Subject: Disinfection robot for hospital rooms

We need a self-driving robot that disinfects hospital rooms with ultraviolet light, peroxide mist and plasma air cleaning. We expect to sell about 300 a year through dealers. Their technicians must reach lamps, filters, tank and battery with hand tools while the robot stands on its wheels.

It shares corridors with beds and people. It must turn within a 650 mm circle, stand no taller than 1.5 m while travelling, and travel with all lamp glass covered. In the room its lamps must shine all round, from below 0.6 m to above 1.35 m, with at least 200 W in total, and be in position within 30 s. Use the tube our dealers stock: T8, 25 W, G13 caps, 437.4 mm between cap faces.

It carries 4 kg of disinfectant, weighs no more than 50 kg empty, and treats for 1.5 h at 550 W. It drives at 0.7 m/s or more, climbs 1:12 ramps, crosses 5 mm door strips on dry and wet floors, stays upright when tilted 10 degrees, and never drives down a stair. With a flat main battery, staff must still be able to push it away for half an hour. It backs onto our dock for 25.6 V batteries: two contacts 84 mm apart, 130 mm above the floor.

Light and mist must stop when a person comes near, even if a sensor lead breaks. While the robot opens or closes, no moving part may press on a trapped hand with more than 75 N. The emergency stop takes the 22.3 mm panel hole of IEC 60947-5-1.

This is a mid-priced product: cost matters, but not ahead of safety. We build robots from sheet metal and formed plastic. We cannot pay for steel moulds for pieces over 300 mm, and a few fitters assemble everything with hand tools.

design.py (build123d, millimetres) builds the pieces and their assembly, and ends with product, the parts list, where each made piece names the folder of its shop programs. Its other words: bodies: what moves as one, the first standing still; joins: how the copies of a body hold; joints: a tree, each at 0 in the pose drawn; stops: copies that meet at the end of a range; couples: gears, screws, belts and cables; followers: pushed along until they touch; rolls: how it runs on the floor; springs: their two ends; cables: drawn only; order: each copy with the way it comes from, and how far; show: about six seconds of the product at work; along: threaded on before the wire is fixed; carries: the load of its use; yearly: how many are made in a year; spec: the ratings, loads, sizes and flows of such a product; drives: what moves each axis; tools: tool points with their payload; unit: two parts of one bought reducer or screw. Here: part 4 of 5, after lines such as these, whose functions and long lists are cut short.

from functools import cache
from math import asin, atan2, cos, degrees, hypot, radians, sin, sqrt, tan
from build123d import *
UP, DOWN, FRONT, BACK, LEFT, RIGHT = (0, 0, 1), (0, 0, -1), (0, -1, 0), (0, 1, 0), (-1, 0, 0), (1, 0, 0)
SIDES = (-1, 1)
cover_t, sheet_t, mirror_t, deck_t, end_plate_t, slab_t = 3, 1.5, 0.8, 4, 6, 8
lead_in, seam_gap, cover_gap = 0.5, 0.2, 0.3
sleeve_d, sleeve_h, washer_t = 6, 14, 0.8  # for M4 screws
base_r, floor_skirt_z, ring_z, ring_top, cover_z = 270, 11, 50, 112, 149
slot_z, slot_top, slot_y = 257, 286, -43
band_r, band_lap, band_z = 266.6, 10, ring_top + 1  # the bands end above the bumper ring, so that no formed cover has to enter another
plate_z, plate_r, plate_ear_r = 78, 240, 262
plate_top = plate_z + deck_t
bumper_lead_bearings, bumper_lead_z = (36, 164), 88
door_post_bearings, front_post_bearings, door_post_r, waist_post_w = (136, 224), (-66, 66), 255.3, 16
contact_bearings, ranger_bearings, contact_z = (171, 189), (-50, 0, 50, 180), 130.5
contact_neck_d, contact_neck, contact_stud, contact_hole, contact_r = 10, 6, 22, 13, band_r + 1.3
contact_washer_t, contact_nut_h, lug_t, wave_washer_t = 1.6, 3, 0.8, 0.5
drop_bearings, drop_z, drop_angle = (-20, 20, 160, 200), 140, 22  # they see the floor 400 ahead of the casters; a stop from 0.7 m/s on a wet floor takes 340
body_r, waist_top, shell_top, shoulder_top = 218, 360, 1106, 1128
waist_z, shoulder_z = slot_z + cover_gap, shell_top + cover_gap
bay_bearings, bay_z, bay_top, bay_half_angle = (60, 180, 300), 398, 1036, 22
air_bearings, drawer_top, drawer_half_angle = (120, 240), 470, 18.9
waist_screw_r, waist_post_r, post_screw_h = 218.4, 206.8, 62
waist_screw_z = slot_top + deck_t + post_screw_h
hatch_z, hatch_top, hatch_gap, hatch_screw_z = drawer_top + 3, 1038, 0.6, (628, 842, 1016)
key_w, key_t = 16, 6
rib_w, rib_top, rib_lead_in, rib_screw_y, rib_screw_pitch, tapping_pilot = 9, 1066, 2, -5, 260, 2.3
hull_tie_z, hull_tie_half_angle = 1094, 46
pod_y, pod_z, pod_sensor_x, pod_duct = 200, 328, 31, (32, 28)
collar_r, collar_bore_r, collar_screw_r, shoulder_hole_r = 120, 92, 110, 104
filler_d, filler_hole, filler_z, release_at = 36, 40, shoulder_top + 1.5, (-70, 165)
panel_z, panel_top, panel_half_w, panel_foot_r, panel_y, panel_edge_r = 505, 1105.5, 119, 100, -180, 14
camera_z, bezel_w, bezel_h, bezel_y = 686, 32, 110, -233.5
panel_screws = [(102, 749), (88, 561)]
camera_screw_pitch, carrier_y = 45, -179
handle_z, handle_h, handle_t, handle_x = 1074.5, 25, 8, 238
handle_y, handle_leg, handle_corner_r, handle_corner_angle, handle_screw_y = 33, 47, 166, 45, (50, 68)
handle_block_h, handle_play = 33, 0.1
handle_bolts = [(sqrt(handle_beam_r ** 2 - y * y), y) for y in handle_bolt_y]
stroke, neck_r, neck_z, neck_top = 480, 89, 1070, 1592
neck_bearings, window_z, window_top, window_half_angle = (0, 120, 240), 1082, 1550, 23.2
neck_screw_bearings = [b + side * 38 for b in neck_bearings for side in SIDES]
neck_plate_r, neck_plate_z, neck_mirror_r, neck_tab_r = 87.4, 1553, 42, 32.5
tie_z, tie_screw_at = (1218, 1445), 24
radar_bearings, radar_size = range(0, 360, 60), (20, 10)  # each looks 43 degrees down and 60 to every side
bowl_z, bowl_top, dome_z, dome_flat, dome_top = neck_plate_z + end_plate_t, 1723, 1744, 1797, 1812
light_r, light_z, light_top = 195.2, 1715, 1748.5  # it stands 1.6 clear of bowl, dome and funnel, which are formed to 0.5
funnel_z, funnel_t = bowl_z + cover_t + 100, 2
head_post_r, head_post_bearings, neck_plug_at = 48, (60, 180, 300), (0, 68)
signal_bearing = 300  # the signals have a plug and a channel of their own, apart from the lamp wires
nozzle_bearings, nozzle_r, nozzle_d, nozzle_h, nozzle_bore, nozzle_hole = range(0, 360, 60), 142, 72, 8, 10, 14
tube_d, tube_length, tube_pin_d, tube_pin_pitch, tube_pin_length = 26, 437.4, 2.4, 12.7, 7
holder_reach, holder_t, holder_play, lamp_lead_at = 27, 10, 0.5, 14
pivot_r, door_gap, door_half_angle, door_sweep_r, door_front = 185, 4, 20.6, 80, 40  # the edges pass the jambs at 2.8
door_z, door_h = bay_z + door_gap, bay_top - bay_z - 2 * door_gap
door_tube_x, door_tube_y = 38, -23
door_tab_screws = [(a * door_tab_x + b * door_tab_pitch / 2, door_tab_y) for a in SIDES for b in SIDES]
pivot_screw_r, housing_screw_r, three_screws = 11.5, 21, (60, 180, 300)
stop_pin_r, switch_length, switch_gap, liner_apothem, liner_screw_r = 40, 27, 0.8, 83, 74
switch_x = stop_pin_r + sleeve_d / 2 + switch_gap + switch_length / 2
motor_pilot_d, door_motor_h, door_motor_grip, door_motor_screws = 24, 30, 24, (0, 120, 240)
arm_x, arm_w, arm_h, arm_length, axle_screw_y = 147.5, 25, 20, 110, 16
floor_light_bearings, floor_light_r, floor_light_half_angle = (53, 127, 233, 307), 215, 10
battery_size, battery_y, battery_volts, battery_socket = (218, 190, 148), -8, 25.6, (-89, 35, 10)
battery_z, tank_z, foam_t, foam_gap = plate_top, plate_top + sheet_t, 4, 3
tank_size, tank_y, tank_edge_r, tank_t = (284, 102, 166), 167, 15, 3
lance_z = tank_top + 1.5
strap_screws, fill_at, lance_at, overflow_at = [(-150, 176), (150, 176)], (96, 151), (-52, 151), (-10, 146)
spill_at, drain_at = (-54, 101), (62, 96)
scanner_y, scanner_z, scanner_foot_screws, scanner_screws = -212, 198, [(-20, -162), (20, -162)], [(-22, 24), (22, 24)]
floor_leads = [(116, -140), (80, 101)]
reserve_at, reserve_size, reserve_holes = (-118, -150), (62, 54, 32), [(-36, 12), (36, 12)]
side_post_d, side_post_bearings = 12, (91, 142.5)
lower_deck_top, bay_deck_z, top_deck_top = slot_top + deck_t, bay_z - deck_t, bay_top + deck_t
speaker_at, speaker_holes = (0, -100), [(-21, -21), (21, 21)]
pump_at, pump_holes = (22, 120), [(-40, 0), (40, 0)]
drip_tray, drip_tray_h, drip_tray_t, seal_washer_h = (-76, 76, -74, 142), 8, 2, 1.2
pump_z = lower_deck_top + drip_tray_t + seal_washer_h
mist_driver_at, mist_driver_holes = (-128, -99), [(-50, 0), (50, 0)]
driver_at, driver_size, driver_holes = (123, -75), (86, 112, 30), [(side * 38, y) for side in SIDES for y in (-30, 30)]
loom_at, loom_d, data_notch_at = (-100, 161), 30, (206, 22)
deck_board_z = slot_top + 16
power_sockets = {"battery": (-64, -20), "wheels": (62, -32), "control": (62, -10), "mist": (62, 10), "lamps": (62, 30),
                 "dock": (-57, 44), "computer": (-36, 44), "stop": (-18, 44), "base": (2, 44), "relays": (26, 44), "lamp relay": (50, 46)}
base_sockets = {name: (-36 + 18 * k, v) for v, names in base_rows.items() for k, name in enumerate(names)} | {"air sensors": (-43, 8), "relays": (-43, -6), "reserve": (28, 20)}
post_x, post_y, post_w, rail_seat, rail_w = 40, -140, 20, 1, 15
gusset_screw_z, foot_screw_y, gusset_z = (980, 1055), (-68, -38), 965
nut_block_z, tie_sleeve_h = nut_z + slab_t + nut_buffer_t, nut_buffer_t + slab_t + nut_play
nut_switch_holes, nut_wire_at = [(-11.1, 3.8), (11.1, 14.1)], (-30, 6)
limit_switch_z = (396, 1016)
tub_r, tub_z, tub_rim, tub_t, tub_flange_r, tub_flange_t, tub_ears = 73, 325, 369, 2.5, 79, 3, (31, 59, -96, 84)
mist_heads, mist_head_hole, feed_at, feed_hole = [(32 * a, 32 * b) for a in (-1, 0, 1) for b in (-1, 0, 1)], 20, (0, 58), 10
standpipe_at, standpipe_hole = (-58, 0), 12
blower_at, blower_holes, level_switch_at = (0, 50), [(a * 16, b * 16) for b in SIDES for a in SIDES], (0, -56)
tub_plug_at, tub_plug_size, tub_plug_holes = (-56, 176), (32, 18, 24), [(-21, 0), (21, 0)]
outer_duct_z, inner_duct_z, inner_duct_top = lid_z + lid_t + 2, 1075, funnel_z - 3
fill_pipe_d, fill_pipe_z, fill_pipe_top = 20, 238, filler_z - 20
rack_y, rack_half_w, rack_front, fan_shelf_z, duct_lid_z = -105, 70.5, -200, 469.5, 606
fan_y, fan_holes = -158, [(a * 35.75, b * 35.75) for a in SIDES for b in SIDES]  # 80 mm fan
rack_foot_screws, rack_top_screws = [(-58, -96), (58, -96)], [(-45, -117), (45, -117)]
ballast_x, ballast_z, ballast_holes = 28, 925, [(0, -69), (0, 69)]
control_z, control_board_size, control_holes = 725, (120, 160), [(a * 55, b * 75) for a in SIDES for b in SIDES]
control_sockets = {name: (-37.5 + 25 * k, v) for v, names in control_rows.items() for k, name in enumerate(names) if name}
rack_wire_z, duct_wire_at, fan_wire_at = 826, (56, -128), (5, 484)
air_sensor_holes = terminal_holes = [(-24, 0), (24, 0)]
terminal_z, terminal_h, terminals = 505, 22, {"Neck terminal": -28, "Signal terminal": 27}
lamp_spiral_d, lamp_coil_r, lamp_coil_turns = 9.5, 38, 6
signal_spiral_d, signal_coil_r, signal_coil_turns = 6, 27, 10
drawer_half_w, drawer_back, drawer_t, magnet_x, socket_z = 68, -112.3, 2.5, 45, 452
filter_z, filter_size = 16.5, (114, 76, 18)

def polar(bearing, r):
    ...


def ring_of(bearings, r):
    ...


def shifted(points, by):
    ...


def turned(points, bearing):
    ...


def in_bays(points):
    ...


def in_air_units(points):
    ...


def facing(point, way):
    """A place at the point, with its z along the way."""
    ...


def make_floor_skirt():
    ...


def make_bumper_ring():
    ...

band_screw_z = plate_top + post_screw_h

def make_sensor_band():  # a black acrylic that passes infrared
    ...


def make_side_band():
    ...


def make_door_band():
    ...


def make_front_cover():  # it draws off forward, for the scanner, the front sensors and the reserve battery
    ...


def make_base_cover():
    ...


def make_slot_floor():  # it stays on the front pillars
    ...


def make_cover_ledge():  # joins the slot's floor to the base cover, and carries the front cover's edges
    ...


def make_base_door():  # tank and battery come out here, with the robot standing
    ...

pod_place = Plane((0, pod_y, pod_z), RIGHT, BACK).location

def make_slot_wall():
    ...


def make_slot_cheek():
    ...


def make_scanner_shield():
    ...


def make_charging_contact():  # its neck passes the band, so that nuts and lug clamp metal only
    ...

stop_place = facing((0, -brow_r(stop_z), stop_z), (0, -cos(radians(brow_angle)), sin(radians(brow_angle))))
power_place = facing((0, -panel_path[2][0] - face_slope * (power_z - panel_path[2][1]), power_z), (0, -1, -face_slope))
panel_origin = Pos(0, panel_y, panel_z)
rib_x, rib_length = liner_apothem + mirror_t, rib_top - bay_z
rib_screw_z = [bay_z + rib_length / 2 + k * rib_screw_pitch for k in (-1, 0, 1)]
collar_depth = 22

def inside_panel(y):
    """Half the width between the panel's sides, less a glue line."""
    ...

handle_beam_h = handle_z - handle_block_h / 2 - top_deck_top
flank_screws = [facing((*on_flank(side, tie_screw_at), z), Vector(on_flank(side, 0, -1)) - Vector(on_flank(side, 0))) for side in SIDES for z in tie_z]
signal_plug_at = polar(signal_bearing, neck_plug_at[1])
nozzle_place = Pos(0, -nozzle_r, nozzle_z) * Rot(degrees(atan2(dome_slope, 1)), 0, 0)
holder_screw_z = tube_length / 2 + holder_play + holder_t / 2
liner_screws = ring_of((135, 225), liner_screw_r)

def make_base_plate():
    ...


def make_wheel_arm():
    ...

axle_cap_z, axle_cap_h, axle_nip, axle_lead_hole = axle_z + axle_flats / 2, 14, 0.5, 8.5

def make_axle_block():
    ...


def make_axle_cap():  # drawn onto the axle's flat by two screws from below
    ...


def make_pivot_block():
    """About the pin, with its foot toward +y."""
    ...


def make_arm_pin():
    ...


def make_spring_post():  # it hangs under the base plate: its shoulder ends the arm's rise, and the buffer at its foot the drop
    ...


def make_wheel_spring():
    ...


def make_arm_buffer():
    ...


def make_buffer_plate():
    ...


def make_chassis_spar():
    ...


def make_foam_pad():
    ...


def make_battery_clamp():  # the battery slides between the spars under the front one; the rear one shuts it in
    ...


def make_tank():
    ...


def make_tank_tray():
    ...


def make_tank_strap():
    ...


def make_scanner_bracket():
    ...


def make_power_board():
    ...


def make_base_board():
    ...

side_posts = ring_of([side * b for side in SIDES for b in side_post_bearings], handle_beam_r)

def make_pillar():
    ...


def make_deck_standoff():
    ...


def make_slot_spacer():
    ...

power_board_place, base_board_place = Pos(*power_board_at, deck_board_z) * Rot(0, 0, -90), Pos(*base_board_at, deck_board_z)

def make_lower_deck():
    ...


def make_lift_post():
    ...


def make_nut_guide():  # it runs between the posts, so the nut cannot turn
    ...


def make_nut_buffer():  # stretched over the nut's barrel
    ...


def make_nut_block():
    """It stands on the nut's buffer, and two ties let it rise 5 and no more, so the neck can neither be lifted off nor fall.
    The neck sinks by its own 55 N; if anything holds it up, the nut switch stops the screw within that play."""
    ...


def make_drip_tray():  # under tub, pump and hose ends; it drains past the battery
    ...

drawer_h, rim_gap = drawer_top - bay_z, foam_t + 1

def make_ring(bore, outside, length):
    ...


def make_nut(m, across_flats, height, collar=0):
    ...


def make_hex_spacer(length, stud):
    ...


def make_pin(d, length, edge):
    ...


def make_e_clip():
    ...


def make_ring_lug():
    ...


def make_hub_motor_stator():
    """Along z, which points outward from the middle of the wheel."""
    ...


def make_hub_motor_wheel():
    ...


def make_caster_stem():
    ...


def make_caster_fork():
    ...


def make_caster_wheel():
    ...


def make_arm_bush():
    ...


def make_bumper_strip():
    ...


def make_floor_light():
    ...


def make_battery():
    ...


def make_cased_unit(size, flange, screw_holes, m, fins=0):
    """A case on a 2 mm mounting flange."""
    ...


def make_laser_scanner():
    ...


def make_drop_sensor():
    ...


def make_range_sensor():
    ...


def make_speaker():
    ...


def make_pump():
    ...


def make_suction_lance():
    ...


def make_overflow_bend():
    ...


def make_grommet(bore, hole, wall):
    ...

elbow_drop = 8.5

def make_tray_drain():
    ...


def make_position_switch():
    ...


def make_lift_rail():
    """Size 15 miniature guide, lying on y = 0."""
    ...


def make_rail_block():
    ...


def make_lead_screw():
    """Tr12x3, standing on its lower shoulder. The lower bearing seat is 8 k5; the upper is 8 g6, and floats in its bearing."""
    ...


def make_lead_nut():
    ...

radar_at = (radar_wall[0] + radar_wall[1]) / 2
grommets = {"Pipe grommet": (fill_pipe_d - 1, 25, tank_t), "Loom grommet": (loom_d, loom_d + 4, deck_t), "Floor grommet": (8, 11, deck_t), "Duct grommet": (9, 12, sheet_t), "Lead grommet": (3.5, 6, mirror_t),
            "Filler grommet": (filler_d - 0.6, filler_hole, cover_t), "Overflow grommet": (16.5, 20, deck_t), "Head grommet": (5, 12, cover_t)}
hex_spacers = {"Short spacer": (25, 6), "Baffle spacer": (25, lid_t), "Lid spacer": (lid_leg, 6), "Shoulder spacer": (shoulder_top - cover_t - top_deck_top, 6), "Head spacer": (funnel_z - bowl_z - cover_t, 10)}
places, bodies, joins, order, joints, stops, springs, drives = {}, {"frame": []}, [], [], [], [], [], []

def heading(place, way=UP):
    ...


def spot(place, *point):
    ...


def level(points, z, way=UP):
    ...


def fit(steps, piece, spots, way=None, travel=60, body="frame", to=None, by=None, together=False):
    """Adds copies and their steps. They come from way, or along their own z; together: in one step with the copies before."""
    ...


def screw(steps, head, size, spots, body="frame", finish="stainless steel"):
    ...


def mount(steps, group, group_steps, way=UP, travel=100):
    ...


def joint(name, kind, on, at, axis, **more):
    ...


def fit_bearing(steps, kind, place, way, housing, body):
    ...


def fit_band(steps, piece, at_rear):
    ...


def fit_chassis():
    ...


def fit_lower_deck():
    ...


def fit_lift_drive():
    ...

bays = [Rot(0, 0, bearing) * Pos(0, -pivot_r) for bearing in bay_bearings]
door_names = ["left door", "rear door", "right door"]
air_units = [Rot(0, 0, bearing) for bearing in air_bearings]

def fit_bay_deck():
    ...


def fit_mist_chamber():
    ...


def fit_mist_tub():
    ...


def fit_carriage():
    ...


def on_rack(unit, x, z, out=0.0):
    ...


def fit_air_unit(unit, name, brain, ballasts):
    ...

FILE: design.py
def fit_drawer(unit, name, catch):
    body, at = f"{name} drawer", unit * Pos(0, fan_y, bay_z)
    drawer = fit(steps := [], "Filter drawer", at, body=body)
    magnets = fit(steps, "Drawer magnet", [on_rack(unit, side * magnet_x, socket_z, 3) for side in SIDES], heading(unit, BACK), body=body, to=drawer, by="glue")
    fit(steps, "Air filter", at * Pos(0, 0, filter_z), travel=90, body=body, to=drawer, by="rests")
    fit(steps, "Plasma cassette", at * Pos(0, 0, filter_z), travel=90, body=body, to=drawer, by="rests")
    mount(order, body, steps, heading(unit, FRONT), 140)
    joint(body, "slide", "frame", spot(at, 0, 0, drawer_h / 2), heading(unit, FRONT), range=[0, 120], comes_out=True, holds_by=[catch, magnets[0]])  # it lies on the deck, and two such pairs keep it shut
    stops.append({"joint": body, "at": 0, "between": [magnets[0], catch]})


def fit_top_deck():
    fit(steps := [], "Top deck", Pos(0, 0, bay_top))
    for bay, door in zip(bays, door_names):
        housing = fit(steps, "Bearing housing", bay * Pos(0, 0, top_deck_top) * Rot(0, 180, 0), UP)
        screw(steps, "Button", "M3x10", [bay * at for at in level(ring_of(three_screws, housing_screw_r), bay_top, DOWN)])
        fit_bearing(steps, "Door", bay * Pos(0, 0, bay_top), DOWN, housing, door)
        switches = [bay * Pos(side * switch_x, 0, top_deck_top) for side in SIDES]
        fit(steps, "Position switch", switches)
        screw(steps, "Cap", "M3x10", [at * Pos(0, 0, 6) for at in switches])
    mount(order, "top deck", steps, travel=120)
    screw(order, "Cap", "M6x16", level([(side * post_x, post_y) for side in SIDES], top_deck_top))
    fit(order, "Handle beam", [Pos(0, 0, top_deck_top + handle_beam_h / 2) * Rot(0, 90 - side * 90, 0) * Rot(0, 0, sum(side_post_bearings) / 2) for side in SIDES], UP)
    screw(order, "Cap", "M6x35", level(side_posts, top_deck_top + handle_beam_h))
    screw(order, "Button", "M4x8", level(in_air_units(rack_top_screws), top_deck_top))
    for at in level(in_bays(liner_screws), bay_top - mirror_t, DOWN):
        screw(order, "Button", "M3x6", at)


def lamp_holders(tube):
    return [tube * Rot(0, turn, 0) * Pos(0, 0, tube_length / 2 + holder_play) for turn in (0, 180)]


def fit_holders(steps, piece, reflector, tubes, lead_at, body):
    holders = [at for tube in tubes for at in lamp_holders(tube)]
    fit(steps, "Lead grommet", [at * facing((0, holder_reach + mirror_t, holder_t / 2 + lead_at), BACK) for at in holders], body=body, to=reflector, by="snap")
    names = fit(steps, piece, holders, heading(tubes[0], FRONT), body=body)
    screw(steps, "Button", "M3x8", [at * facing((0, holder_reach + mirror_t, holder_t / 2), BACK) for at in holders], body)
    return names[::2]


def fit_tube(tube, holder, body):
    fit(order, "UV tube", tube, heading(tube, FRONT), body=body, to=holder, by="clamp")  # a quarter turn locks its pins behind spring contacts, in both holders
    order[-1]["turn"] = {"at": spot(tube, 0, 0, 0), "axis": list(UP), "angle": 90}


def fit_neck_tube(tube, holder):
    """With every cover on: leaning out, it is let down inside the collar into the lower cradle, and then swung into the upper holder."""
    fit(order, "UV tube", tube, UP, body="neck", to=holder, by="clamp")
    order[-1] |= {"turn": {"at": spot(tube, 0, -7, -tube_length / 2), "axis": list(heading(tube, RIGHT)), "angle": 5}, "path": [[0, 0, 48], list(Vector(heading(tube, FRONT)) * 160)]}


def fit_neck():
    floor = neck_z + end_plate_t
    fit(steps := [], "Neck foot plate", Pos(0, 0, neck_z), body="neck")
    fit(steps, "Neck connector", level([neck_plug_at], neck_z, DOWN), body="neck")
    fit(steps, "Signal connector", level([signal_plug_at], neck_z, DOWN), body="neck")
    fit(steps, "Panel nut", level([neck_plug_at, signal_plug_at], floor), body="neck")
    mount(order, "neck foot", steps)
    screw(order, "Cap", "M4x16", level([(side * post_x, y) for side in SIDES for y in foot_screw_y], floor), "neck")
    lamps = []
    for bearing in neck_bearings:
        tube = Rot(0, 0, bearing) * Pos(0, -neck_mirror_r - holder_reach, (floor + neck_plate_z) / 2)
        reflector = fit(steps := [], "Neck reflector", Rot(0, 0, bearing) * Pos(0, 0, floor), body="neck")
        lamps.append((tube, *fit_holders(steps, "Neck lamp holder", reflector, [tube], -lamp_lead_at, "neck")))
        mount(order, f"neck reflector {bearing}", steps)
    for bearing in neck_bearings:
        screw(order, "Button", "M3x6", Pos(*polar(bearing, neck_tab_r), floor + mirror_t), "neck")
        order[-1]["path"] = [[0, 0, 7], [*polar(bearing, -3), 0], [0, 0, 60], [*polar(bearing, -12), 0], [0, 0, stroke]]
    for bearing in neck_bearings:
        turn = Rot(0, 0, bearing)
        for k, z in enumerate(tie_z):
            heads = [turn * Rot(0, 0, neck_bearings[1]) * flank_screws[k], turn * flank_screws[k + len(tie_z)]]
            tie = fit(steps := [], "Reflector tie", turn * Pos(0, 0, z), body="neck")
            fit(steps, "Clinch nut M3", [at * Pos(0, 0, -mirror_t - sheet_t) * Rot(180, 0, 0) for at in heads], travel=15, body="neck", to=tie, by="press")
            mount(order, f"reflector tie {bearing} at {z}", steps, (*polar(bearing + 60, 1), 0))
            screw(order, "Button", "M3x6", heads, "neck")
    plate = fit(steps := [], "Neck top plate", Pos(0, 0, neck_plate_z), body="neck")
    fit(steps, "Reflector pin", level(ring_of(neck_bearings, neck_tab_r), bowl_z - 0.5, DOWN), body="neck", to=plate, by="press")
    mount(order, "neck top", steps)
    fit(order, "Neck shell", Pos(0, 0, neck_z), travel=520, body="neck")
    screw(order, "Button", "M3x8", [Rot(0, 0, b) * facing((0, -neck_r, z + end_plate_t / 2), FRONT) for b in neck_screw_bearings for z in (neck_z, neck_plate_z)], "neck")
    return lamps


def fit_door(bay, door):
    foot, head, outward = bay * Pos(0, 0, door_z), bay * Pos(0, 0, door_z + door_h) * Rot(0, 180, 0), heading(bay, FRONT)
    skin = fit(steps := [], "Door skin", foot, body=door)
    fit(steps, "Door plate", [foot, foot * Pos(0, 0, door_h - end_plate_t)], outward, body=door, to=skin, by="glue")
    mount(order, door, steps, outward, 120)
    for piece, at, ring in (("Lower pivot", foot, f"Door bearing inner ring-{door_names.index(door) + 1}"), ("Upper pivot", head, None)):
        fit(order, piece, at, body=door, to=ring, by="rests")  # the door stands on its lower bearing
        screw(order, "Cap", "M3x8", [at * p for p in level(ring_of(three_screws, pivot_screw_r), end_plate_t + 3)], door)
    pin = fit(order, "Spacer sleeve", foot * Pos(stop_pin_r, 0, door_h), body=door)  # the door's stop pin
    screw(order, "Cap", "M4x20", [foot * Pos(stop_pin_r, 0, door_h + sleeve_h)], door)
    tubes = [foot * Pos(side * door_tube_x, door_tube_y, door_h / 2) for side in SIDES]
    reflector = fit(steps := [], "Door reflector", foot * Pos(0, 0, end_plate_t), body=door)
    holders = fit_holders(steps, "Lamp holder", reflector, tubes, lamp_lead_at, door)
    mount(order, f"{door} reflector", steps, outward, 100)
    screw(order, "Button", "M3x6", [at * p for at in (foot, head) for p in level(door_tab_screws, end_plate_t + mirror_t)], door)
    for tube, holder in zip(tubes, holders):
        fit_tube(tube, holder, door)
    joint(door, "hinge", "frame", spot(foot, 0, 0, -door_gap - 4), UP, range=[0, 180])
    stops.extend({"joint": door, "at": end, "between": [pin, "Top deck-1"]} for end in (0, 180))


def fit_front_panel():
    panel = fit(steps := [], "Grey panel", panel_origin)
    fit(steps, "Console", panel_origin, heading(stop_place), to=panel, by="glue")
    fit(steps, "Camera bezel", Plane((0, bezel_y, camera_z), UP, FRONT).location, to=panel, by="glue")
    fit(steps, "Panel stop", [Pos(side * inside_panel(panel_y), panel_y, bay_top + deck_t / 2) * Rot(0, 90 - side * 90, 0) * Pos(0, 0, -slab_t / 2) for side in SIDES], BACK, to=panel, by="glue")
    fit(steps, "Stop switch", stop_place)
    fit(steps, "Stop knob", stop_place, together=True)
    fit(steps, "Power button", power_place * Pos(0, 0, 0.1))
    fit(steps, "Panel nut", [stop_place * Pos(0, 0, -2 * cover_t - 0.5) * Rot(180, 0, 0), power_place * Pos(0, 0, -cover_t - 0.45) * Rot(180, 0, 0)], travel=50)
    camera = Plane((0, bezel_y + 28, camera_z), UP, FRONT).location
    fit(camera_steps := [], "Depth camera", camera)
    legs = [camera * at for at in level([(side * camera_screw_pitch / 2, 0) for side in SIDES], 0, DOWN)]
    fit(camera_steps, "Short spacer", legs)
    fit(camera_steps, "Panel carrier", Pos(0, carrier_y, camera_z), BACK, to=panel, by="glue")
    screw(camera_steps, "Button", "M4x8", [at * Pos(0, 0, 25 + sheet_t) for at in legs])
    mount(steps, "camera", camera_steps, BACK)
    mount(order, "front panel", steps, FRONT)
    screw(order, "Button", "M4x6", [facing((side * x, carrier_y - sheet_t, z), FRONT) for side in SIDES for x, z in panel_screws])


def fit_hull():
    fit(order, "Shoulder spacer", level(ring_of(bay_bearings, collar_screw_r), top_deck_top), travel=20)
    shell = fit(steps := [], "Body shell", Pos(0, 0, waist_top))
    fit(steps, "Front waist", Pos(0, 0, slot_top), DOWN, to=shell, by="weld")  # hot-gas butt weld, dressed before painting
    fit(steps, "Hull key", Pos(0, cover_t + 0.2 + key_t - body_r, bay_z - deck_t / 2) * Rot(90, 0, 0), BACK, to=shell, by="glue")
    fit(steps, "Hull tie", Pos(0, 0, hull_tie_z), to=shell, by="glue")
    jambs = [bay * Pos(side * rib_x, 0, bay_z + rib_length / 2) * Rot(0, 90 - side * 90, 0) for bay in bays for side in SIDES]
    for jamb in jambs:
        fit(steps, "Jamb rib", jamb * Pos(0, 0, -rib_length / 2), heading(jamb, BACK), to=shell, by="glue")
    mount(order, "hull", steps, travel=1400)
    fit(order, "Tapping screw", [bay * facing((side * liner_apothem, rib_screw_y, z), (-side, 0, 0)) for bay in bays for side in SIDES for z in rib_screw_z], travel=14)
    for bay, door in zip(bays, door_names):
        fit_door(bay, door)
    for side in SIDES:
        fit(order, "Handle block", Pos(side * (handle_x - handle_t / 2), handle_y, handle_z) * Rot(0, 90 - side * 90, 0), (side, 0, 0))
    screw(order, "Cap", "M6x45", level([(side * x, y) for side in SIDES for x, y in handle_bolts], handle_z + handle_block_h / 2))
    fit(order, "Handle", Pos(0, 0, handle_z), BACK, 250)
    screw(order, "Countersunk", "M6x25", [facing((side * (handle_x + handle_t / 2), y, handle_z), (side, 0, 0)) for side in SIDES for y in handle_screw_y])
    shoulder = fit(steps := [], "Shoulder", Pos(0, 0, shoulder_z))
    grommet = fit(steps, "Filler grommet", Pos(*fill_at, shoulder_top), to=shoulder, by="snap")
    fit(steps, "Release button", Pos(*release_at, shoulder_top))
    fit(steps, "Panel nut", level([release_at], shoulder_top - cover_t, DOWN))
    mount(order, "shoulder", steps, travel=520)
    collar = fit(steps := [], "Collar", Pos(0, 0, shoulder_top))
    fit(steps, "Neck wiper", Pos(0, 0, shoulder_top - collar_depth - 3), DOWN, to=collar, by="glue")
    mount(order, "collar", steps, travel=520)
    screw(order, "Button", "M4x12", level(ring_of(bay_bearings, collar_screw_r), shoulder_top + 3))
    filler = fit(steps := [], "Filler neck", Pos(*fill_at, filler_z), to=grommet, by="press")
    pipe = fit(steps, "Fill pipe", Pos(*fill_at, fill_pipe_z), DOWN, to=filler, by="glue")
    joins.append([pipe, "Pipe grommet-1", "press"])
    mount(order, "filler", steps, travel=940)
    fit(order, "Filler cap", Pos(*fill_at, filler_z + 3), to=filler, by="press")


def fit_base_doors():
    band = fit_band(steps := [], "Sensor band", at_rear=False)
    fit(steps, "Front cover", Pos(0, 0, cover_z), FRONT, to=band, by="glue")
    mount(order, "front cover", steps, FRONT, 260)
    band = fit_band(steps := [], "Door band", at_rear=True)
    fit(steps, "Contact grommet", [Rot(0, 0, b) * facing((0, -band_r, contact_z), FRONT) for b in contact_bearings], to=band, by="snap")
    contacts = [Rot(0, 0, b) * Pos(0, -contact_r, contact_z) * Rot(90, 0, 0) for b in contact_bearings]
    fit(steps, "Charging contact", contacts)
    depth = contact_neck
    for piece, height in (("Contact washer", contact_washer_t), ("Contact nut", contact_nut_h), ("Ring lug", lug_t), ("Wave washer", wave_washer_t), ("Lock nut", 0)):
        fit(steps, piece, [at * Pos(0, 0, -depth) * Rot(0, 180, 0) for at in contacts], travel=25)
        depth += height
    fit(steps, "Base door", Pos(0, 0, cover_z), BACK, to=band, by="glue")
    mount(order, "base door", steps, BACK, 120)
    heads = [Rot(0, 0, b) * facing((0, -band_r, band_screw_z), FRONT) for b in door_post_bearings + front_post_bearings]
    fit(order, "Sealing washer", heads)  # they spare the acrylic
    screw(order, "Button", "M4x16", [at * Pos(0, 0, seal_washer_h) for at in heads], finish="blackened steel")


def fit_service_covers():
    waist = fit(steps := [], "Rear waist", Pos(0, 0, waist_z))
    fit(steps, "Sensor pod", pod_place, FRONT, to=waist, by="glue")
    for side, sensor in zip(SIDES, ("Peroxide sensor", "Dust sensor")):
        at = pod_place * Pos(side * pod_sensor_x, 0) * Rot(180, 0, 0)
        fit(steps, sensor, at)
        fit(steps, "Tapping screw", [at * p for p in level(air_sensor_holes, 2)], travel=14)
    mount(order, "rear waist", steps, BACK, 320)
    screw(order, "Countersunk", "M4x10", [unit * facing((0, -waist_screw_r, waist_screw_z), FRONT) for unit in air_units])
    for unit, name in zip(air_units, ("left", "right")):
        hatch = fit(steps := [], "Service hatch", unit * Pos(0, 0, hatch_z))
        fit(steps, "Hatch pad", [unit * facing((0, cover_t + 0.1 - body_r, z), BACK) for z in hatch_screw_z], to=hatch, by="glue")
        mount(order, f"{name} hatch", steps, heading(unit, FRONT))
        screw(order, "Countersunk", "M4x10", [unit * facing((0, -body_r, z), FRONT) for z in hatch_screw_z])


def fit_head():
    bowl = fit(order, "Head bowl", Pos(0, 0, bowl_z), body="neck")
    fit(order, "Head spacer", level(ring_of(head_post_bearings, head_post_r), bowl_z + cover_t), body="neck")
    fit(order, "Presence radar", [Rot(0, 0, b) * Pos(0, -radar_at.X, radar_at.Y) for b in radar_bearings], body="neck", to=bowl, by="glue")
    fit(order, "Head grommet", Pos(*signal_plug_at, bowl_z + cover_t), body="neck", to=bowl, by="snap")
    band = fit(steps := [], "Light band", Pos(0, 0, light_z), body="neck")
    fit(steps, "Head light", Pos(0, 0, bowl_top + 2), DOWN, body="neck", to=band, by="glue")
    fit(steps, "Bowl seal", Pos(0, 0, bowl_top), DOWN, body="neck", to=band, by="glue")
    bead = fit(steps, "Head sealant", Pos(0, 0, light_z), body="neck", to=band, by="glue")
    funnel = fit(funnel_steps := [], "Mist funnel", Pos(0, 0, funnel_z), body="neck", to=bead, by="glue")
    flange = fit(funnel_steps, "Duct flange", Pos(0, 0, funnel_z), DOWN, body="neck", to=funnel, by="glue")
    fit(funnel_steps, "Inner duct", Pos(0, 0, inner_duct_z), DOWN, body="neck", to=flange, by="glue")
    mount(steps, "funnel", funnel_steps, travel=700)
    dome = fit(steps, "Head dome", Pos(0, 0, dome_z), body="neck", to=bead, by="glue")
    fit(steps, "Nozzle", [Rot(0, 0, b) * nozzle_place for b in nozzle_bearings], body="neck", to=dome, by="glue")
    mount(order, "crown", steps, travel=700)
    fit(order, "Sealing washer", level(ring_of(head_post_bearings, head_post_r), funnel_z + funnel_t), body="neck")
    screw(order, "Button", "M4x10", level(ring_of(head_post_bearings, head_post_r), funnel_z + funnel_t + seal_washer_h), "neck")
    seal = fit(order, "Cap seal", Pos(0, 0, dome_flat + 4), body="neck", to=dome, by="glue")
    fit(order, "Head cap", Pos(0, 0, dome_flat + cover_gap), body="neck", to=seal, by="press")  # pushed on by hand and held by the foam's friction


fit_chassis()
fit_lower_deck()
fit_lift_drive()
fit_bay_deck()
fit_carriage()
fit_mist_chamber()
catches = [fit_air_unit(air_units[0], "left", "Computer", ("Door ballast", "Door ballast")),
           fit_air_unit(air_units[1], "right", "Control board", ("Neck ballast", "Door ballast"))]
fit(order, "Bay liner", [bay * Pos(0, 0, bay_z) for bay in bays], travel=700)
screw(order, "Button", "M3x6", level(in_bays(liner_screws), bay_z + mirror_t))
fit_top_deck()
neck_lamps = fit_neck()
fit_hull()
fit_front_panel()
for unit, name, catch in zip(air_units, ("left", "right"), catches):
    fit_drawer(unit, name, catch)
fit_head()
fit_mist_tub()
fit_base_doors()
fit_service_covers()
for lamp in neck_lamps:
    fit_neck_tube(*lamp)

# ---------------------------------------------------------------- Cables and hoses
# BAT   25.6 V from the battery, whose BMS the power button switches; 30 A fuse.
#       The dock charges it with 8 A through two contacts, an ideal diode and a 10 A fuse.
# AUX   BAT behind a 3 A fuse, not cut by the stop button: computer (which feeds scanner and camera), base board, stop relays' coils.
# SAFE  BAT behind two relays in series, one for each contact of the stop button. Each branch has a fuse at its start:
#       wheel driver 20 A (4 mm2), mist driver 10 A (1.5 mm2), control board 5 A (0.75 mm2).
#       At every start and reset the base board closes the first relay, charges SAFE through 4.7 ohm and only then closes the second;
#       a voltage behind a relay that should be open shows a weld, and it goes no further.
#       Wheels and treatment do not draw their full currents together: 22 A at most.
# LAMPS SAFE behind the lamp relay, a soft start and a 15 A fuse (1.5 mm2): the four ballasts, 10 A. It is dead except during treatment.
# 5 V   1 A from SAFE on the control board (encoders, person detectors), and 1 A from AUX on the base board (range, drop and air sensors, bumpers).
# Hub motors with Hall sensors and encoders: wheel driver, one cable each, up through the axle caps. It drives at 0.7 m/s, down ramps at 0.2, and speeds up and brakes at 0.8 m/s2, which a wet level floor bears.
# Brakes: base board, joining the motor cables at the driver's plugs. The driver lifts them, or the release button by the handle does while it is held:
#       from AUX, or for 40 minutes from the reserve battery, which AUX keeps charged and which feeds nothing else.
# Bumpers and drop sensors: base board, whose gates block the driver forward or backward without the processor, also on a broken lead.
# Range and air sensors, floor lights, dock voltage, and the RS-485 of wheel driver and charge gauge: base board. Work ends at 10% of charge, which leaves the way home.
# Lift motor, door motors, pump: one bridge each on the control board; the encoders return in the same cables.
# Tubes: four ballasts, each with its own enable and monitor lead to the control board; a twin FEP lead to each holder, through the upper pivots or the lamp spiral.
# Mist heads: mist driver, through the tub's connector. Blower, fans with plasma cassettes, head light: switches on the control board.
# Person detectors: two loops of six contacts, one from 5 V and one from ground, in the screened signal spiral.
#       When either opens, gates on the control board drop the lamp relay, the ballasts' enable and the mist. The processors see all such signals through 100k only.
# Nut switch: another gate stops the screw going down as soon as the neck is held up.
# Position and level sensors: control board. The tank's upper float sounds the speaker and flashes the head light during filling.
# Stop button: power board. Power button: battery. Scanner, camera, speaker, control board, base board: computer.
# Most cables have several cores. Their plugs, ties and hose clips are left out
cables = []


def cable(d, *corners, finish="black rubber", on="frame"):
    """Straight runs with bends of 3.3 diameters' radius; a corner may end in the name of its body."""
    points, owners = [Vector(*c[:3]) for c in corners], [c[3] if len(c) > 3 else on for c in corners]
    ways = [(b - a).normalized() for a, b in zip(points, points[1:])]
    through = [(owners[0], points[0], ways[0])]
    for owner, point, a, b in zip(owners[1:], points[1:], ways, ways[1:]):
        reach = 3.3 * d * tan(radians(a.get_angle(b)) / 2)
        through += [(owner, point - a * reach, a), (owner, point + b * reach, b)]
    through.append((owners[-1], points[-1], ways[-1]))
    through = [now for before, now in zip([None, *through], through) if before is None or (now[1] - before[1]).length > 0.5]
    cables.append({"d": d, "finish": finish, "through": [[owner, [round(v, 2) for v in p], [round(v, 4) for v in way]] for owner, p, way in through]})


def around(bearing, r, z, *body):
    return (*polar(bearing, r), z, *body)


def by_rack(k, u, r, z):
    return tuple(spot(air_units[k], u, -r, z))


def from_power(socket, z):
    x, y, top = spot(power_board_place, *power_sockets[socket], 1.6)
    return (x, y, top), (x, y, z)


def from_base(socket, z):
    x, y, top = spot(base_board_place, *base_sockets[socket], 1.6)
    return (x, y, top), (x, y, z)


def on_driver(u, v, z):
    x, y = driver_at[0] + u, driver_at[1] + v
    return (x, y, z), (x, y, lower_deck_top + driver_size[2])


def on_battery(u, v, z):
    x, y = battery_socket[0] + u, battery_y + battery_socket[1] + v
    return (x, y, z), (x, y, battery_z + battery_size[2] + battery_socket[2])


def from_control(socket, r):
    u, v = control_sockets[socket]
    return by_rack(1, u, 9.6 - rack_y, control_z + v), by_rack(1, u, r, control_z + v)


def loom(lane, *heights):
    """Thirteen lanes side by side through the bay deck."""
    x, y = shifted([*ring_of(range(0, 360, 30), 11.5), (0, 0)], loom_at)[lane]
    return [(x, y, z) for z in heights]


def over_the_tub_way(lane):
    """From the robot's right to its left, close under the bay deck."""
    return [(side * 88, 100 + 6 * lane, bay_deck_z - 4.5) for side in SIDES]


def down_the_loom(socket, lane, z):
    return *from_control(socket, 140 + 4 * lane), *loom(lane, control_z + control_sockets[socket][1], z)


def over_the_deck(first, last, r, z):
    step = 20 if last > first else -20
    return [around(b, r, z) for b in range(first, last + step // 2, step)]


def wire_base():
    cable(8, *from_power("battery", 350), (-108, 104, 350), (-108, 104, 270), *on_battery(-6, 0, 270), finish="red rubber")
    cable(8, *from_power("wheels", 348), (-70, -98, 348), *on_driver(-25, -23, 348), finish="red rubber")
    for side, arm, run in ((1, "left suspension", [(135, 104, 150), (119, 104, 200)]), (-1, "right suspension", [(-135, 55, 205), (-130, -40, 240), (119, -40, 240), (119, 104, 240)])):
        x = 115 + 4 * side
        cable(6, (side * arm_x, 0, axle_cap_z, arm), (side * arm_x, 0, 135, arm), (side * arm_x, 55, 150), *run, (x, 104, 350), *on_driver(-8 + 16 * (side > 0), 45, 350))
    cable(4, *from_base("driver", 335), *on_driver(26, 30, 335))
    cable(3, *from_base("brakes", 331), *on_driver(18, 50, 331))
    cable(3, *from_base("battery", 325), (104, 110, 325), (104, 110, 262), *on_battery(9, -8, 262))
    for side, colour in zip(SIDES, ("red", "black")):
        x, y = reserve_at[0] - 4 * side, reserve_at[1] - 18
        run = [(x, y, 140), (100, y, 140), (128, -130, 150), (128, 114 + side, 225), (100, 114 + side, 245), (100, 114 + side, 320)]
        plug = [(u, v + side, z) for u, v, z in from_base("reserve", 320 + side)[::-1]]
        cable(2, (x, y, plate_top + reserve_size[2]), *[(u, v, z + side) for u, v, z in run], *plug, finish=f"{colour} rubber")
    lug_r = contact_r - contact_neck - contact_washer_t - contact_nut_h - 3
    for side, bearing in zip((1, -1), contact_bearings):
        x, z = -90 + 2 * side, 270 + 2 * side
        cable(4, around(bearing, lug_r, contact_z + 20), around(bearing, lug_r, 170), (side * 36, 224, 215), (side * 36, 224, z), (x, 190, z), (x, 122, z), (x, 122, 330), *from_power("dock", 330)[::-1])
    in_band = lambda b, z, depth: [around(b, band_r - cover_t - depth, z), around(b, 238, z)]
    leads = {f"ranger {k}": in_band(b, contact_z, 10) for k, b in enumerate(ranger_bearings, 1)}
    leads |= {f"drop {k}": [around(b, band_r - cover_t - 11, drop_z + 13)] for k, b in enumerate(drop_bearings, 1)}
    for end, bumper, light, link, hole in zip(("front", "rear"), bumper_lead_bearings, (46, 120), (52, 124), floor_leads):
        leads[f"{end} bumper"] = [around(bumper, base_r, bumper_lead_z), around(bumper, 246, bumper_lead_z)]
        leads[f"{end} light"] = [around(light, floor_light_r, plate_z - 4), around(light, floor_light_r, 65), (*hole, 65)]
        half = [around(link, floor_light_r, plate_z - 4), around(link, floor_light_r, 65)]
        cable(2.5, *half, *[(-u, v, z) for u, v, z in half[::-1]])
    for lane, (socket, lead) in enumerate(leads.items()):
        (x, y, _), u, v = lead[-1], 87 + 3.5 * (lane % 4), 97 + 3.5 * (lane // 4)
        if y < 0:  # round the front and along the battery
            z = 165 + 2.5 * lane
            run = [(x, y, z), *[(100, -185, z)] * (x < 100), (135, -140, z), (135, v, z + 45), (u, v, z + 45)]
        elif y > tank_y:  # over the tank
            z = 264 + lane
            run = [(x, y, 190), (0.8 * x, 224, 225), (0.8 * x, 224, z), (66, 175, z), (66, 135, z), (u, v, z)]
        else:
            run = [(x, y, 150), (u, v, 200)]
        cable(2.5, *lead, *run, (u, v, 322 + lane), *from_base(socket, 322 + lane)[::-1])
    cable(16, (*spill_at, lance_z - 8), (*spill_at, 40), finish="clear")  # the tank's vent and overflow: it never stands under more than 25 of liquid
    cable(8, (*drain_at, slot_top - 10), (*drain_at, 40), finish="clear")  # the drip tray's drain


def wire_lower_deck():
    """No fixed cable crosses the way by which the tub comes out."""
    cable(5, *down_the_loom("supply", 10, 352), *from_power("control", 352)[::-1])
    cable(3, *down_the_loom("lamp relay", 11, 334), *from_power("lamp relay", 334)[::-1])
    for lane, (source, sink) in enumerate((("relays", "relays"), ("base", "supply"))):
        cable(4, *from_power(source, 384), *over_the_tub_way(lane), *from_base(sink, 384)[::-1])
    x, y = mist_driver_at
    cable(6, *from_power("mist", 341), (x - 5, y, 341), (x - 5, y, lower_deck_top + 30), finish="red rubber")
    cable(3, *down_the_loom("mist", 9, 338), (x + 24, y, 338), (x + 24, y, lower_deck_top + 30))
    (u, v), plug_z, floor = tub_plug_at, bay_deck_z - tub_plug_size[2], tub_z + tub_t
    cable(7, (u - 8, v - 9, 380), (u - 8, 140, 380), (-85, 80, 378), (-85, -18, 378), (-88, -30, 343), (x + 34, y + 14, 343), (x + 34, y + 14, lower_deck_top + 30))
    cable(2.5, *down_the_loom("tub level", 4, 378), (u - 16, v, 378))
    for k, (x, y) in enumerate([*shifted(mist_heads, (9, 0)), (level_switch_at[0] + 4, level_switch_at[1])]):
        lane, a, b = (x + 4.4 + 2.6 * (k % 3), 2.6 * (k % 3), 2.6 * (k // 3)) if k < len(mist_heads) else (16, 0, 8)
        cable(2.5, (x, y, floor - 9), (lane, y + 6, floor - 9), (lane, 47, floor - 9), (lane, 58, 309), (lane, 84 - b, 309), (a - 74, 96 - b, 309), (a - 74, 110 - b, 348 + b), (u + a, v - b, 348 + b), (u + a, v - b, plug_z), finish="white rubber")
    cable(5, *down_the_loom("lift", 0, 342), (-92, 60, 338), (-84, -85, 330), (0, -98, 322), (0, -122.5, 322))
    on_can = lambda bay, side: [tuple(spot(bay, 10 + side * out, 80, bay_deck_z - 8 - door_motor_h / 2)) for out in (40, 14)]
    cable(4, *down_the_loom("left door", 2, 374), *over_the_tub_way(3), (130, 60, 376), *on_can(bays[0], 1))
    cable(4, *down_the_loom("rear door", 3, 371), *on_can(bays[1], 1))
    cable(4, *down_the_loom("right door", 8, 371), *on_can(bays[2], -1))
    x, y = pump_at
    cable(3, *down_the_loom("pump", 5, pump_z + 26), (x - 14.5, y + 48, pump_z + 26))
    u, v = lance_at
    cable(2.5, *down_the_loom("tank level", 6, 296), (u, v + 9, 286), (u, v + 9, lance_z + 3))
    outlet_z = floor - elbow_drop
    cable(6, (u + 6, v, lance_z + 14), (u + 6, v, 310), (-24, y - 3, pump_z + 14), (x - 30, y - 3, pump_z + 14), finish="clear")  # suction hose
    cable(6, (x - 30, y - 3, pump_z + 34), (-34, y - 3, pump_z + 34), (-34, feed_at[1], outlet_z), (-feed_hole / 2, feed_at[1], outlet_z), finish="clear")  # feed and drain hose
    cable(8, (u - 6, standpipe_hole / 2, outlet_z), (u - 6, v, outlet_z), (u - 6, v, lance_z + 14), finish="clear")  # the tub's overflow, back to the tank
    cable(3, *from_base("air sensors", 344), (83, 120, 344), (80, 188, 340), (pod_sensor_x + 19, 188, 340))  # it is unplugged at the sensor when the waist comes off
    cable(3, (pod_sensor_x - 19, 188, 340), (17 - pod_sensor_x, 188, 340))
    to_computer = lambda x, y, z: [(x, y, 365), (x, y, 640), by_rack(0, -80, 172, z), by_rack(0, -34, 178, z), by_rack(0, -34, 161, z)]
    cable(4, *from_power("computer", 380), *over_the_tub_way(2), (165, 70, 362), *to_computer(202, 25, 675), finish="red rubber")
    cable(4, (0, scanner_y, scanner_z), (0, scanner_y, 160), (128, -160, 160), (128, 97, 246), (104, 97, 270), (104, 97, 342), *to_computer(208, 25, 690), finish="blue rubber")
    cable(2.5, (14, speaker_at[1], 305), (60, -60, 330), (150, -25, 342), *to_computer(202, 19, 705))
    cable(3, *from_base("computer", 345), *to_computer(208, 19, 720), finish="blue rubber")

def wire_racks():
    for k, name in enumerate(("left", "right")):
        near = lambda socket, z: [*from_control(socket, 150)] if k else [*from_control(socket, 165), by_rack(1, 20, 165, z), *over_the_deck(220, 140, 128, z), by_rack(0, 42, 170, z), by_rack(0, 50, 170, 660)]
        u, r, (x, z) = duct_wire_at[0], -duct_wire_at[1], fan_wire_at
        cable(3, *near(f"{name} air", 1062), by_rack(k, u, r, 632), by_rack(k, u, r, z), by_rack(k, 40, r, z))
        cable(2.5, by_rack(k, x, 117, z), by_rack(k, x, 95, z), by_rack(k, 0, 99, 470), by_rack(k, 0, 99, socket_z + 10))
    low, high = ballast_z - 63, ballast_z + 63
    cable(6, *from_power("lamps", 360), *loom(12, 360, 815), by_rack(1, -36, 124, 835), by_rack(1, -36, 124, low), finish="red rubber")
    for k in (0, 1):
        cable(6, *[by_rack(k, u, 122, z) for u, z in ((-20, low), (-20, low - 32), (20, low - 32), (20, low))], finish="red rubber")
    cable(6, by_rack(1, 40, 134.5, 880), by_rack(1, 40, 176, 880), by_rack(1, 30, 176, 1073), *over_the_deck(220, 140, 128, 1073), by_rack(0, 30, 176, 1073), by_rack(0, 40, 176, 880), by_rack(0, 40, 134.5, 880), finish="red rubber")
    for socket, u in (("neck ballast", -27), ("right door ballast", 36)):
        cable(3, *from_control(socket, 131), by_rack(1, u, 131, 835), by_rack(1, u, 131, low))
    for socket, u, r, z in (("left door ballast", -ballast_x, 182, 1067), ("rear door ballast", ballast_x, 170, 1084)):
        cable(3, *from_control(socket, r), by_rack(1, 12, r, z), *over_the_deck(220, 140, 128, z), by_rack(0, u - 6, 166, z), by_rack(0, u - 6, 166, 900), by_rack(0, u - 6, 134.5, 900))
    cable(4, *from_control("computer", 158), by_rack(1, 10, 158, 1079), *over_the_deck(220, 140, 128, 1079), by_rack(0, 14, 176, 1079), by_rack(0, 14, 176, 780), by_rack(0, 14, 161, 780), finish="blue rubber")
    behind = lambda socket, u, z: [*from_control(socket, 140), by_rack(1, u, 140, rack_wire_z), by_rack(1, u, 98, rack_wire_z), by_rack(1, u, 98, z)]
    cable(signal_spiral_d, *behind("head", terminals["Signal terminal"], terminal_z + 18))
    cable(7, *[by_rack(1, -14, r, z) for r, z in ((142.5, 890), (172, 890), (172, rack_wire_z), (98, rack_wire_z), (98, terminal_z + 18))])
    cable(2.5, *behind("blower", -2, 472), (-45, 55, 472), (-20, 55, 472))
    for u, z in zip((40, 42.6), limit_switch_z):
        cable(2.5, *behind("lift switches", u, 422), (-64, -55, 422), (-62, -130, 422), (-74, -166, 422), (-54, -166, 422 if z < 422 else 470), (-54, -166, z), (-53, -154.5, z))
    for k, (bay, door, (rack, u)) in enumerate(zip(bays, door_names, ((0, -ballast_x), (0, ballast_x), (1, ballast_x)))):
        at = lambda x, y, z, *body: (*spot(bay, x, y, z), *body)
        for a in SIDES:
            for b in SIDES:
                x, y, z = 1.4 * a, 1.4 * b, door_z + door_h / 2 + b * (holder_screw_z + lamp_lead_at)
                pin = (a * door_tube_x + tube_pin_pitch / 2, door_tube_y)
                cable(2.5, by_rack(rack, u + 12 * a + 2 * b, 126, high), by_rack(rack, u + 12 * a + 2 * b, 126, 1005), by_rack(rack, u + 3 * a, 145 + 2 * b, 1025), by_rack(rack, u + 3 * a, 145 + 2 * b, 1098), at(x, y + 45, 1098),
                      at(x, y, 1098), at(x, y, 1005, door), at(a * door_tube_x / 2, 16, 985, door), at(a * door_tube_x, 16, z + 20, door), at(a * door_tube_x, 16, z, door), at(a * door_tube_x, -4, z, door),
                      at(*pin, z, door), at(*pin, door_z + door_h / 2 + b * (tube_length / 2 + tube_pin_length), door), finish="white rubber")
            z = 1050 + 3 * k + 1.5 * a
            run = over_the_deck(*((220, 80), (220, 200), (260, 280))[k], 122 + 2 * a, z + 8)
            cable(2.5, *from_control("door switches", 150), by_rack(1, -12 - 3 * k, 154 + 2 * a, z + 8), *run, at(a * (switch_x + 10), 0, z + 8), at(a * (switch_x + 10), 0, top_deck_top + 6))
    front = lambda z: [*over_the_deck(20, 100, 134, z), by_rack(0, -15, 178, z)]
    cable(4, tuple(spot(stop_place, 0, 0, -42)), tuple(spot(stop_place, 0, 0, -52)), (-30, -172, 1052), *over_the_deck(340, 260, 134, 1072), by_rack(1, -38, 177, 1072), by_rack(1, -38, 177, 1000),
          (-109, 178, 900), (-109, 178, 430), *loom(7, 410, 346), *from_power("stop", 346)[::-1], finish="yellow rubber")
    cable(3, (*release_at, shoulder_top - 32), (*release_at, 1080), by_rack(1, -44, 172, 1080), by_rack(1, -44, 172, 1000), (-104, 180, 900), (-104, 180, 430), *loom(1, 410, 378),
          *over_the_tub_way(4), *from_base("release", 380)[::-1])
    cable(3, tuple(spot(power_place, 0, 0, -32)), tuple(spot(power_place, 0, 0, -60)), (-30, -171, 860), (-30, -171, 340), (-68, -156, 335), (-90, -30, 335), (-88, 102, 335),
          (-88, 102, 262), *on_battery(9, 8, 262))
    cable(4, (0, -218, camera_z + 47), (0, -218, 820), (36, -186, 900), (36, -186, 1089), *front(1089), by_rack(0, -24, 180, 750), by_rack(0, -24, 161, 750), finish="blue rubber")


def wire_spiral(d, r, turns, way, low, high, last, plug):
    """The two spiral cables are wound round the outer duct, one inside the other and of opposite hands, so that they cannot mesh.
    Under the raised neck their turns lie evenly apart; they are drawn closed up at the two ends"""
    first = air_bearings[1] + 90 * way
    last += 360 * turns * way
    through = [["frame", list(by_rack(1, way * r, -rack_y - terminal_h, low)), list(heading(air_units[1], BACK))]]
    for bearing in range(first, last + way, 60 * way):
        done = (bearing - first) / (last - first)
        z = low + done * (high - stroke - low) + stroke * (done > 0.5)
        through.append(["neck" if done > 0.5 else "frame", spot(Rot(0, 0, bearing), 0, -r, z), list(heading(Rot(0, 0, bearing), (way, 0, 0)))])
    end = Vector(*plug, high)
    through.append(["neck", list(end), [round(v, 4) for v in (end - Vector(through[-1][1])).normalized()]])
    cables.append({"d": d, "finish": "black rubber", "through": through})


def wire_neck():
    x, y = signal_plug_at
    u, z = nut_wire_at[0], nut_block_z + nut_wire_at[1]
    cable(2.5, (-14, post_y - 23, z), (-26.5, post_y - 23, z), (-26.5, post_y + 6, z), (u, post_y + 15, z), (u, -78, z), (x, -50, z + 15), (x, y, neck_z - 50), (x, y, neck_z - 26), on="neck")
    poles = [(*p, neck_z + 26) for p in shifted(ring_of(range(0, 360, 60), 6), neck_plug_at)]
    for bearing in neck_bearings:
        for b in SIDES:
            z = (neck_z + end_plate_t + neck_plate_z) / 2 + b * (holder_screw_z - lamp_lead_at)
            run = [around(a, 33, 1140 + 3 * b) for a in range(180, bearing, 30 if bearing > 180 else -30)]
            pin, = turned([(tube_pin_pitch / 2, -neck_mirror_r - holder_reach)], bearing)
            cable(2.5, pole := poles.pop(), (*pole[:2], 1140 + 3 * b), *run, around(bearing, 32, 1140 + 3 * b), around(bearing, 32, z), around(bearing, 51, z), around(bearing, 54, z + 13 * b), (*pin, z + 15 * b), finish="white rubber", on="neck")
    behind_radar = lambda bearing: around(bearing, 171, 1683)
    cable(5, (x, y, neck_z + 26), (x, y, 1635), around(signal_bearing, 150, 1690), around(signal_bearing, 170, 1686), finish="white rubber", on="neck")
    for k, colour in enumerate(("red", "black")):
        bearing = signal_bearing + 0.5 - k
        cable(2, around(bearing, 170, 1686), around(bearing, 170, 1700), around(bearing, 184, 1722), around(bearing, light_r - cover_t - 2.1, bowl_top + 4), finish=f"{colour} rubber", on="neck")
    for bearing in radar_bearings:
        cable(2.5, *[behind_radar(bearing + b) for b in range(5, 56, 10)], finish="white rubber", on="neck")


wire_base()
wire_lower_deck()
wire_racks()
wire_spiral(lamp_spiral_d, lamp_coil_r, lamp_coil_turns, -1, terminal_z, neck_z - 17, 270, (neck_plug_at[0] - 9, neck_plug_at[1] - 8))  # 12 cores, 500 V
wire_spiral(signal_spiral_d, signal_coil_r, signal_coil_turns, 1, terminal_z - 13, neck_z - 6, 210, (signal_plug_at[0] + 6, signal_plug_at[1] + 12))  # 7 cores and a screen
wire_neck()


def copies(piece, shape):
    return [place * shape for place in places[piece]]


if __name__ == "__main__":
    assembly = Compound(children=[
        *copies("Base plate", make_base_plate()),  # Base plate
        *copies("Pillar", make_pillar()),  # Pillar
        *copies("Caster stem", make_caster_stem()),  # Caster stem
        *copies("Caster fork", make_caster_fork()),  # Caster fork
        *copies("Caster wheel", make_caster_wheel()),  # Caster wheel
        *copies("Wheel arm", make_wheel_arm()),  # Wheel arm
        *copies("Arm bush", make_arm_bush()),  # Arm bush
        *copies("Pivot block", make_pivot_block()),  # Pivot block
        *copies("Pivot dowel", make_pin(3, 10, 0.3)),  # Pivot dowel
        *copies("Arm pin", make_arm_pin()),  # Arm pin
        *copies("E-clip", make_e_clip()),  # E-clip
        *copies("Hub motor stator", make_hub_motor_stator()),  # Hub motor stator
        *copies("Hub motor wheel", make_hub_motor_wheel()),  # Hub motor wheel
        *copies("Axle cap", make_axle_cap()),  # Axle cap
        *copies("Axle block", make_axle_block()),  # Axle block
        *copies("Arm buffer", make_arm_buffer()),  # Arm buffer
        *copies("Buffer plate", make_buffer_plate()),  # Buffer plate
        *copies("Wheel spring", make_wheel_spring()),  # Wheel spring
        *copies("Spring post", make_spring_post()),  # Spring post
        *copies("Drop sensor", make_drop_sensor()),  # Drop sensor
        *copies("Floor light", make_floor_light()),  # Floor light
        *copies("Short spacer", make_hex_spacer(*hex_spacers["Short spacer"])),  # Short spacer
        *copies("Baffle spacer", make_hex_spacer(*hex_spacers["Baffle spacer"])),  # Baffle spacer
        *copies("Lid spacer", make_hex_spacer(*hex_spacers["Lid spacer"])),  # Lid spacer
        *copies("Bumper ring", make_bumper_ring()),  # Bumper ring
        *copies("Floor skirt", make_floor_skirt()),  # Floor skirt
        *copies("Bumper strip", make_bumper_strip()),  # Bumper strip
        *copies("Scanner bracket", make_scanner_bracket()),  # Scanner bracket
        *copies("Laser scanner", make_laser_scanner()),  # Laser scanner
        *copies("Chassis spar", make_chassis_spar()),  # Chassis spar
        *copies("Foam pad", make_foam_pad()),  # Foam pad
        *copies("Battery", make_battery()),  # Battery
        *copies("Reserve battery", make_cased_unit(reserve_size, (82, 54), reserve_holes, 4)),  # Reserve battery
        *copies("Battery clamp", make_battery_clamp()),  # Battery clamp
        *copies("Board standoff", make_ring(3, 4.2, 8)),  # Board standoff
        *copies("Power board", make_power_board()),  # Power board
        *copies("Base board", make_base_board()),  # Base board
        *copies("Tall standoff", make_ring(3, 4.2, deck_board_z - slot_top)),  # Tall standoff
        *copies("Wheel driver", make_cased_unit((66, *driver_size[1:]), driver_size[:2], driver_holes, 3, fins=7)),  # Wheel driver
        *copies("Tank tray", make_tank_tray()),  # Tank tray
        *copies("Tank", make_tank()),  # Tank
        *copies("Tank strap", make_tank_strap()),  # Tank strap
        *copies("Pipe grommet", make_grommet(*grommets["Pipe grommet"])),  # Pipe grommet
        *copies("Loom grommet", make_grommet(*grommets["Loom grommet"])),  # Loom grommet
        *copies("Floor grommet", make_grommet(*grommets["Floor grommet"])),  # Floor grommet
        *copies("Duct grommet", make_grommet(*grommets["Duct grommet"])),  # Duct grommet
        *copies("Lead grommet", make_grommet(*grommets["Lead grommet"])),  # Lead grommet
        *copies("Filler grommet", make_grommet(*grommets["Filler grommet"])),  # Filler grommet
        *copies("Overflow grommet", make_grommet(*grommets["Overflow grommet"])),  # Overflow grommet
        *copies("Head grommet", make_grommet(*grommets["Head grommet"])),  # Head grommet
        *copies("Suction lance", make_suction_lance()),  # Suction lance
        *copies("Overflow bend", make_overflow_bend()),  # Overflow bend
        *copies("Sensor band", make_sensor_band()),  # Sensor band
        *copies("Side band", make_side_band()),  # Side band
        *copies("Door band", make_door_band()),  # Door band
        *copies("Charging contact", make_charging_contact()),  # Charging contact
        *copies("Contact grommet", make_grommet(contact_neck_d, contact_hole, cover_t)),  # Contact grommet
        *copies("Contact washer", make_ring(6.4, 12, contact_washer_t)),  # Contact washer
        *copies("Contact nut", make_nut(6, 10, contact_nut_h)),  # Contact nut
        *copies("Ring lug", make_ring_lug()),  # Ring lug
        *copies("Wave washer", make_ring(6.4, 12, wave_washer_t)),  # Wave washer
        *copies("Lock nut", make_nut(6, 10, 5.2, 1.8)),  # Lock nut
        *copies("Range sensor", make_range_sensor()),  # Range sensor
        *copies("Base cover", make_base_cover()),  # Base cover
        *copies("Front cover", make_front_cover()),  # Front cover
        *copies("Slot floor", make_slot_floor()),  # Slot floor
        *copies("Cover ledge", make_cover_ledge()),  # Cover ledge
        *copies("Base door", make_base_door()),  # Base door
        *copies("Slot spacer", make_slot_spacer()),  # Slot spacer
        *copies("Lower deck", make_lower_deck()),  # Lower deck
        *copies("Lift post", make_lift_post()),  # Lift post
        *copies("Post dowel", make_pin(3, 10, 0.3)),  # Post dowel
        *copies("Deck standoff", make_deck_standoff()),  # Deck standoff
        *copies("Slot wall", make_slot_wall()),  # Slot wall
        *copies("Scanner shield", make_scanner_shield()),  # Scanner shield
        *copies("Slot cheek", make_slot_cheek()),  # Slot cheek
        *copies("Speaker", make_speaker()),  # Speaker
        *copies("Pump", make_pump()),  # Pump
        *copies("Drip tray", make_drip_tray()),  # Drip tray
        *copies("Tray drain", make_tray_drain()),  # Tray drain
        *copies("Mist driver", make_cased_unit((88, 60, 30), (110, 60), mist_driver_holes, 4, fins=8)),  # Mist driver
        *copies("Lift rail", make_lift_rail()),  # Lift rail
        *copies("Rail block", make_rail_block()),  # Rail block
        *copies("Position switch", make_position_switch()),  # Position switch
        *copies("Lead screw", make_lead_screw()),  # Lead screw
        *copies("Lead nut", make_lead_nut()),  # Lead nut
        *copies("Nut block", make_nut_block()),  # Nut block
        *copies("Nut guide", make_nut_guide()),  # Nut guide
        *copies("Nut buffer", make_nut_buffer()),  # Nut buffer
        *copies("Tie sleeve", make_ring(4.3, sleeve_d, tie_sleeve_h)),  # Tie sleeve
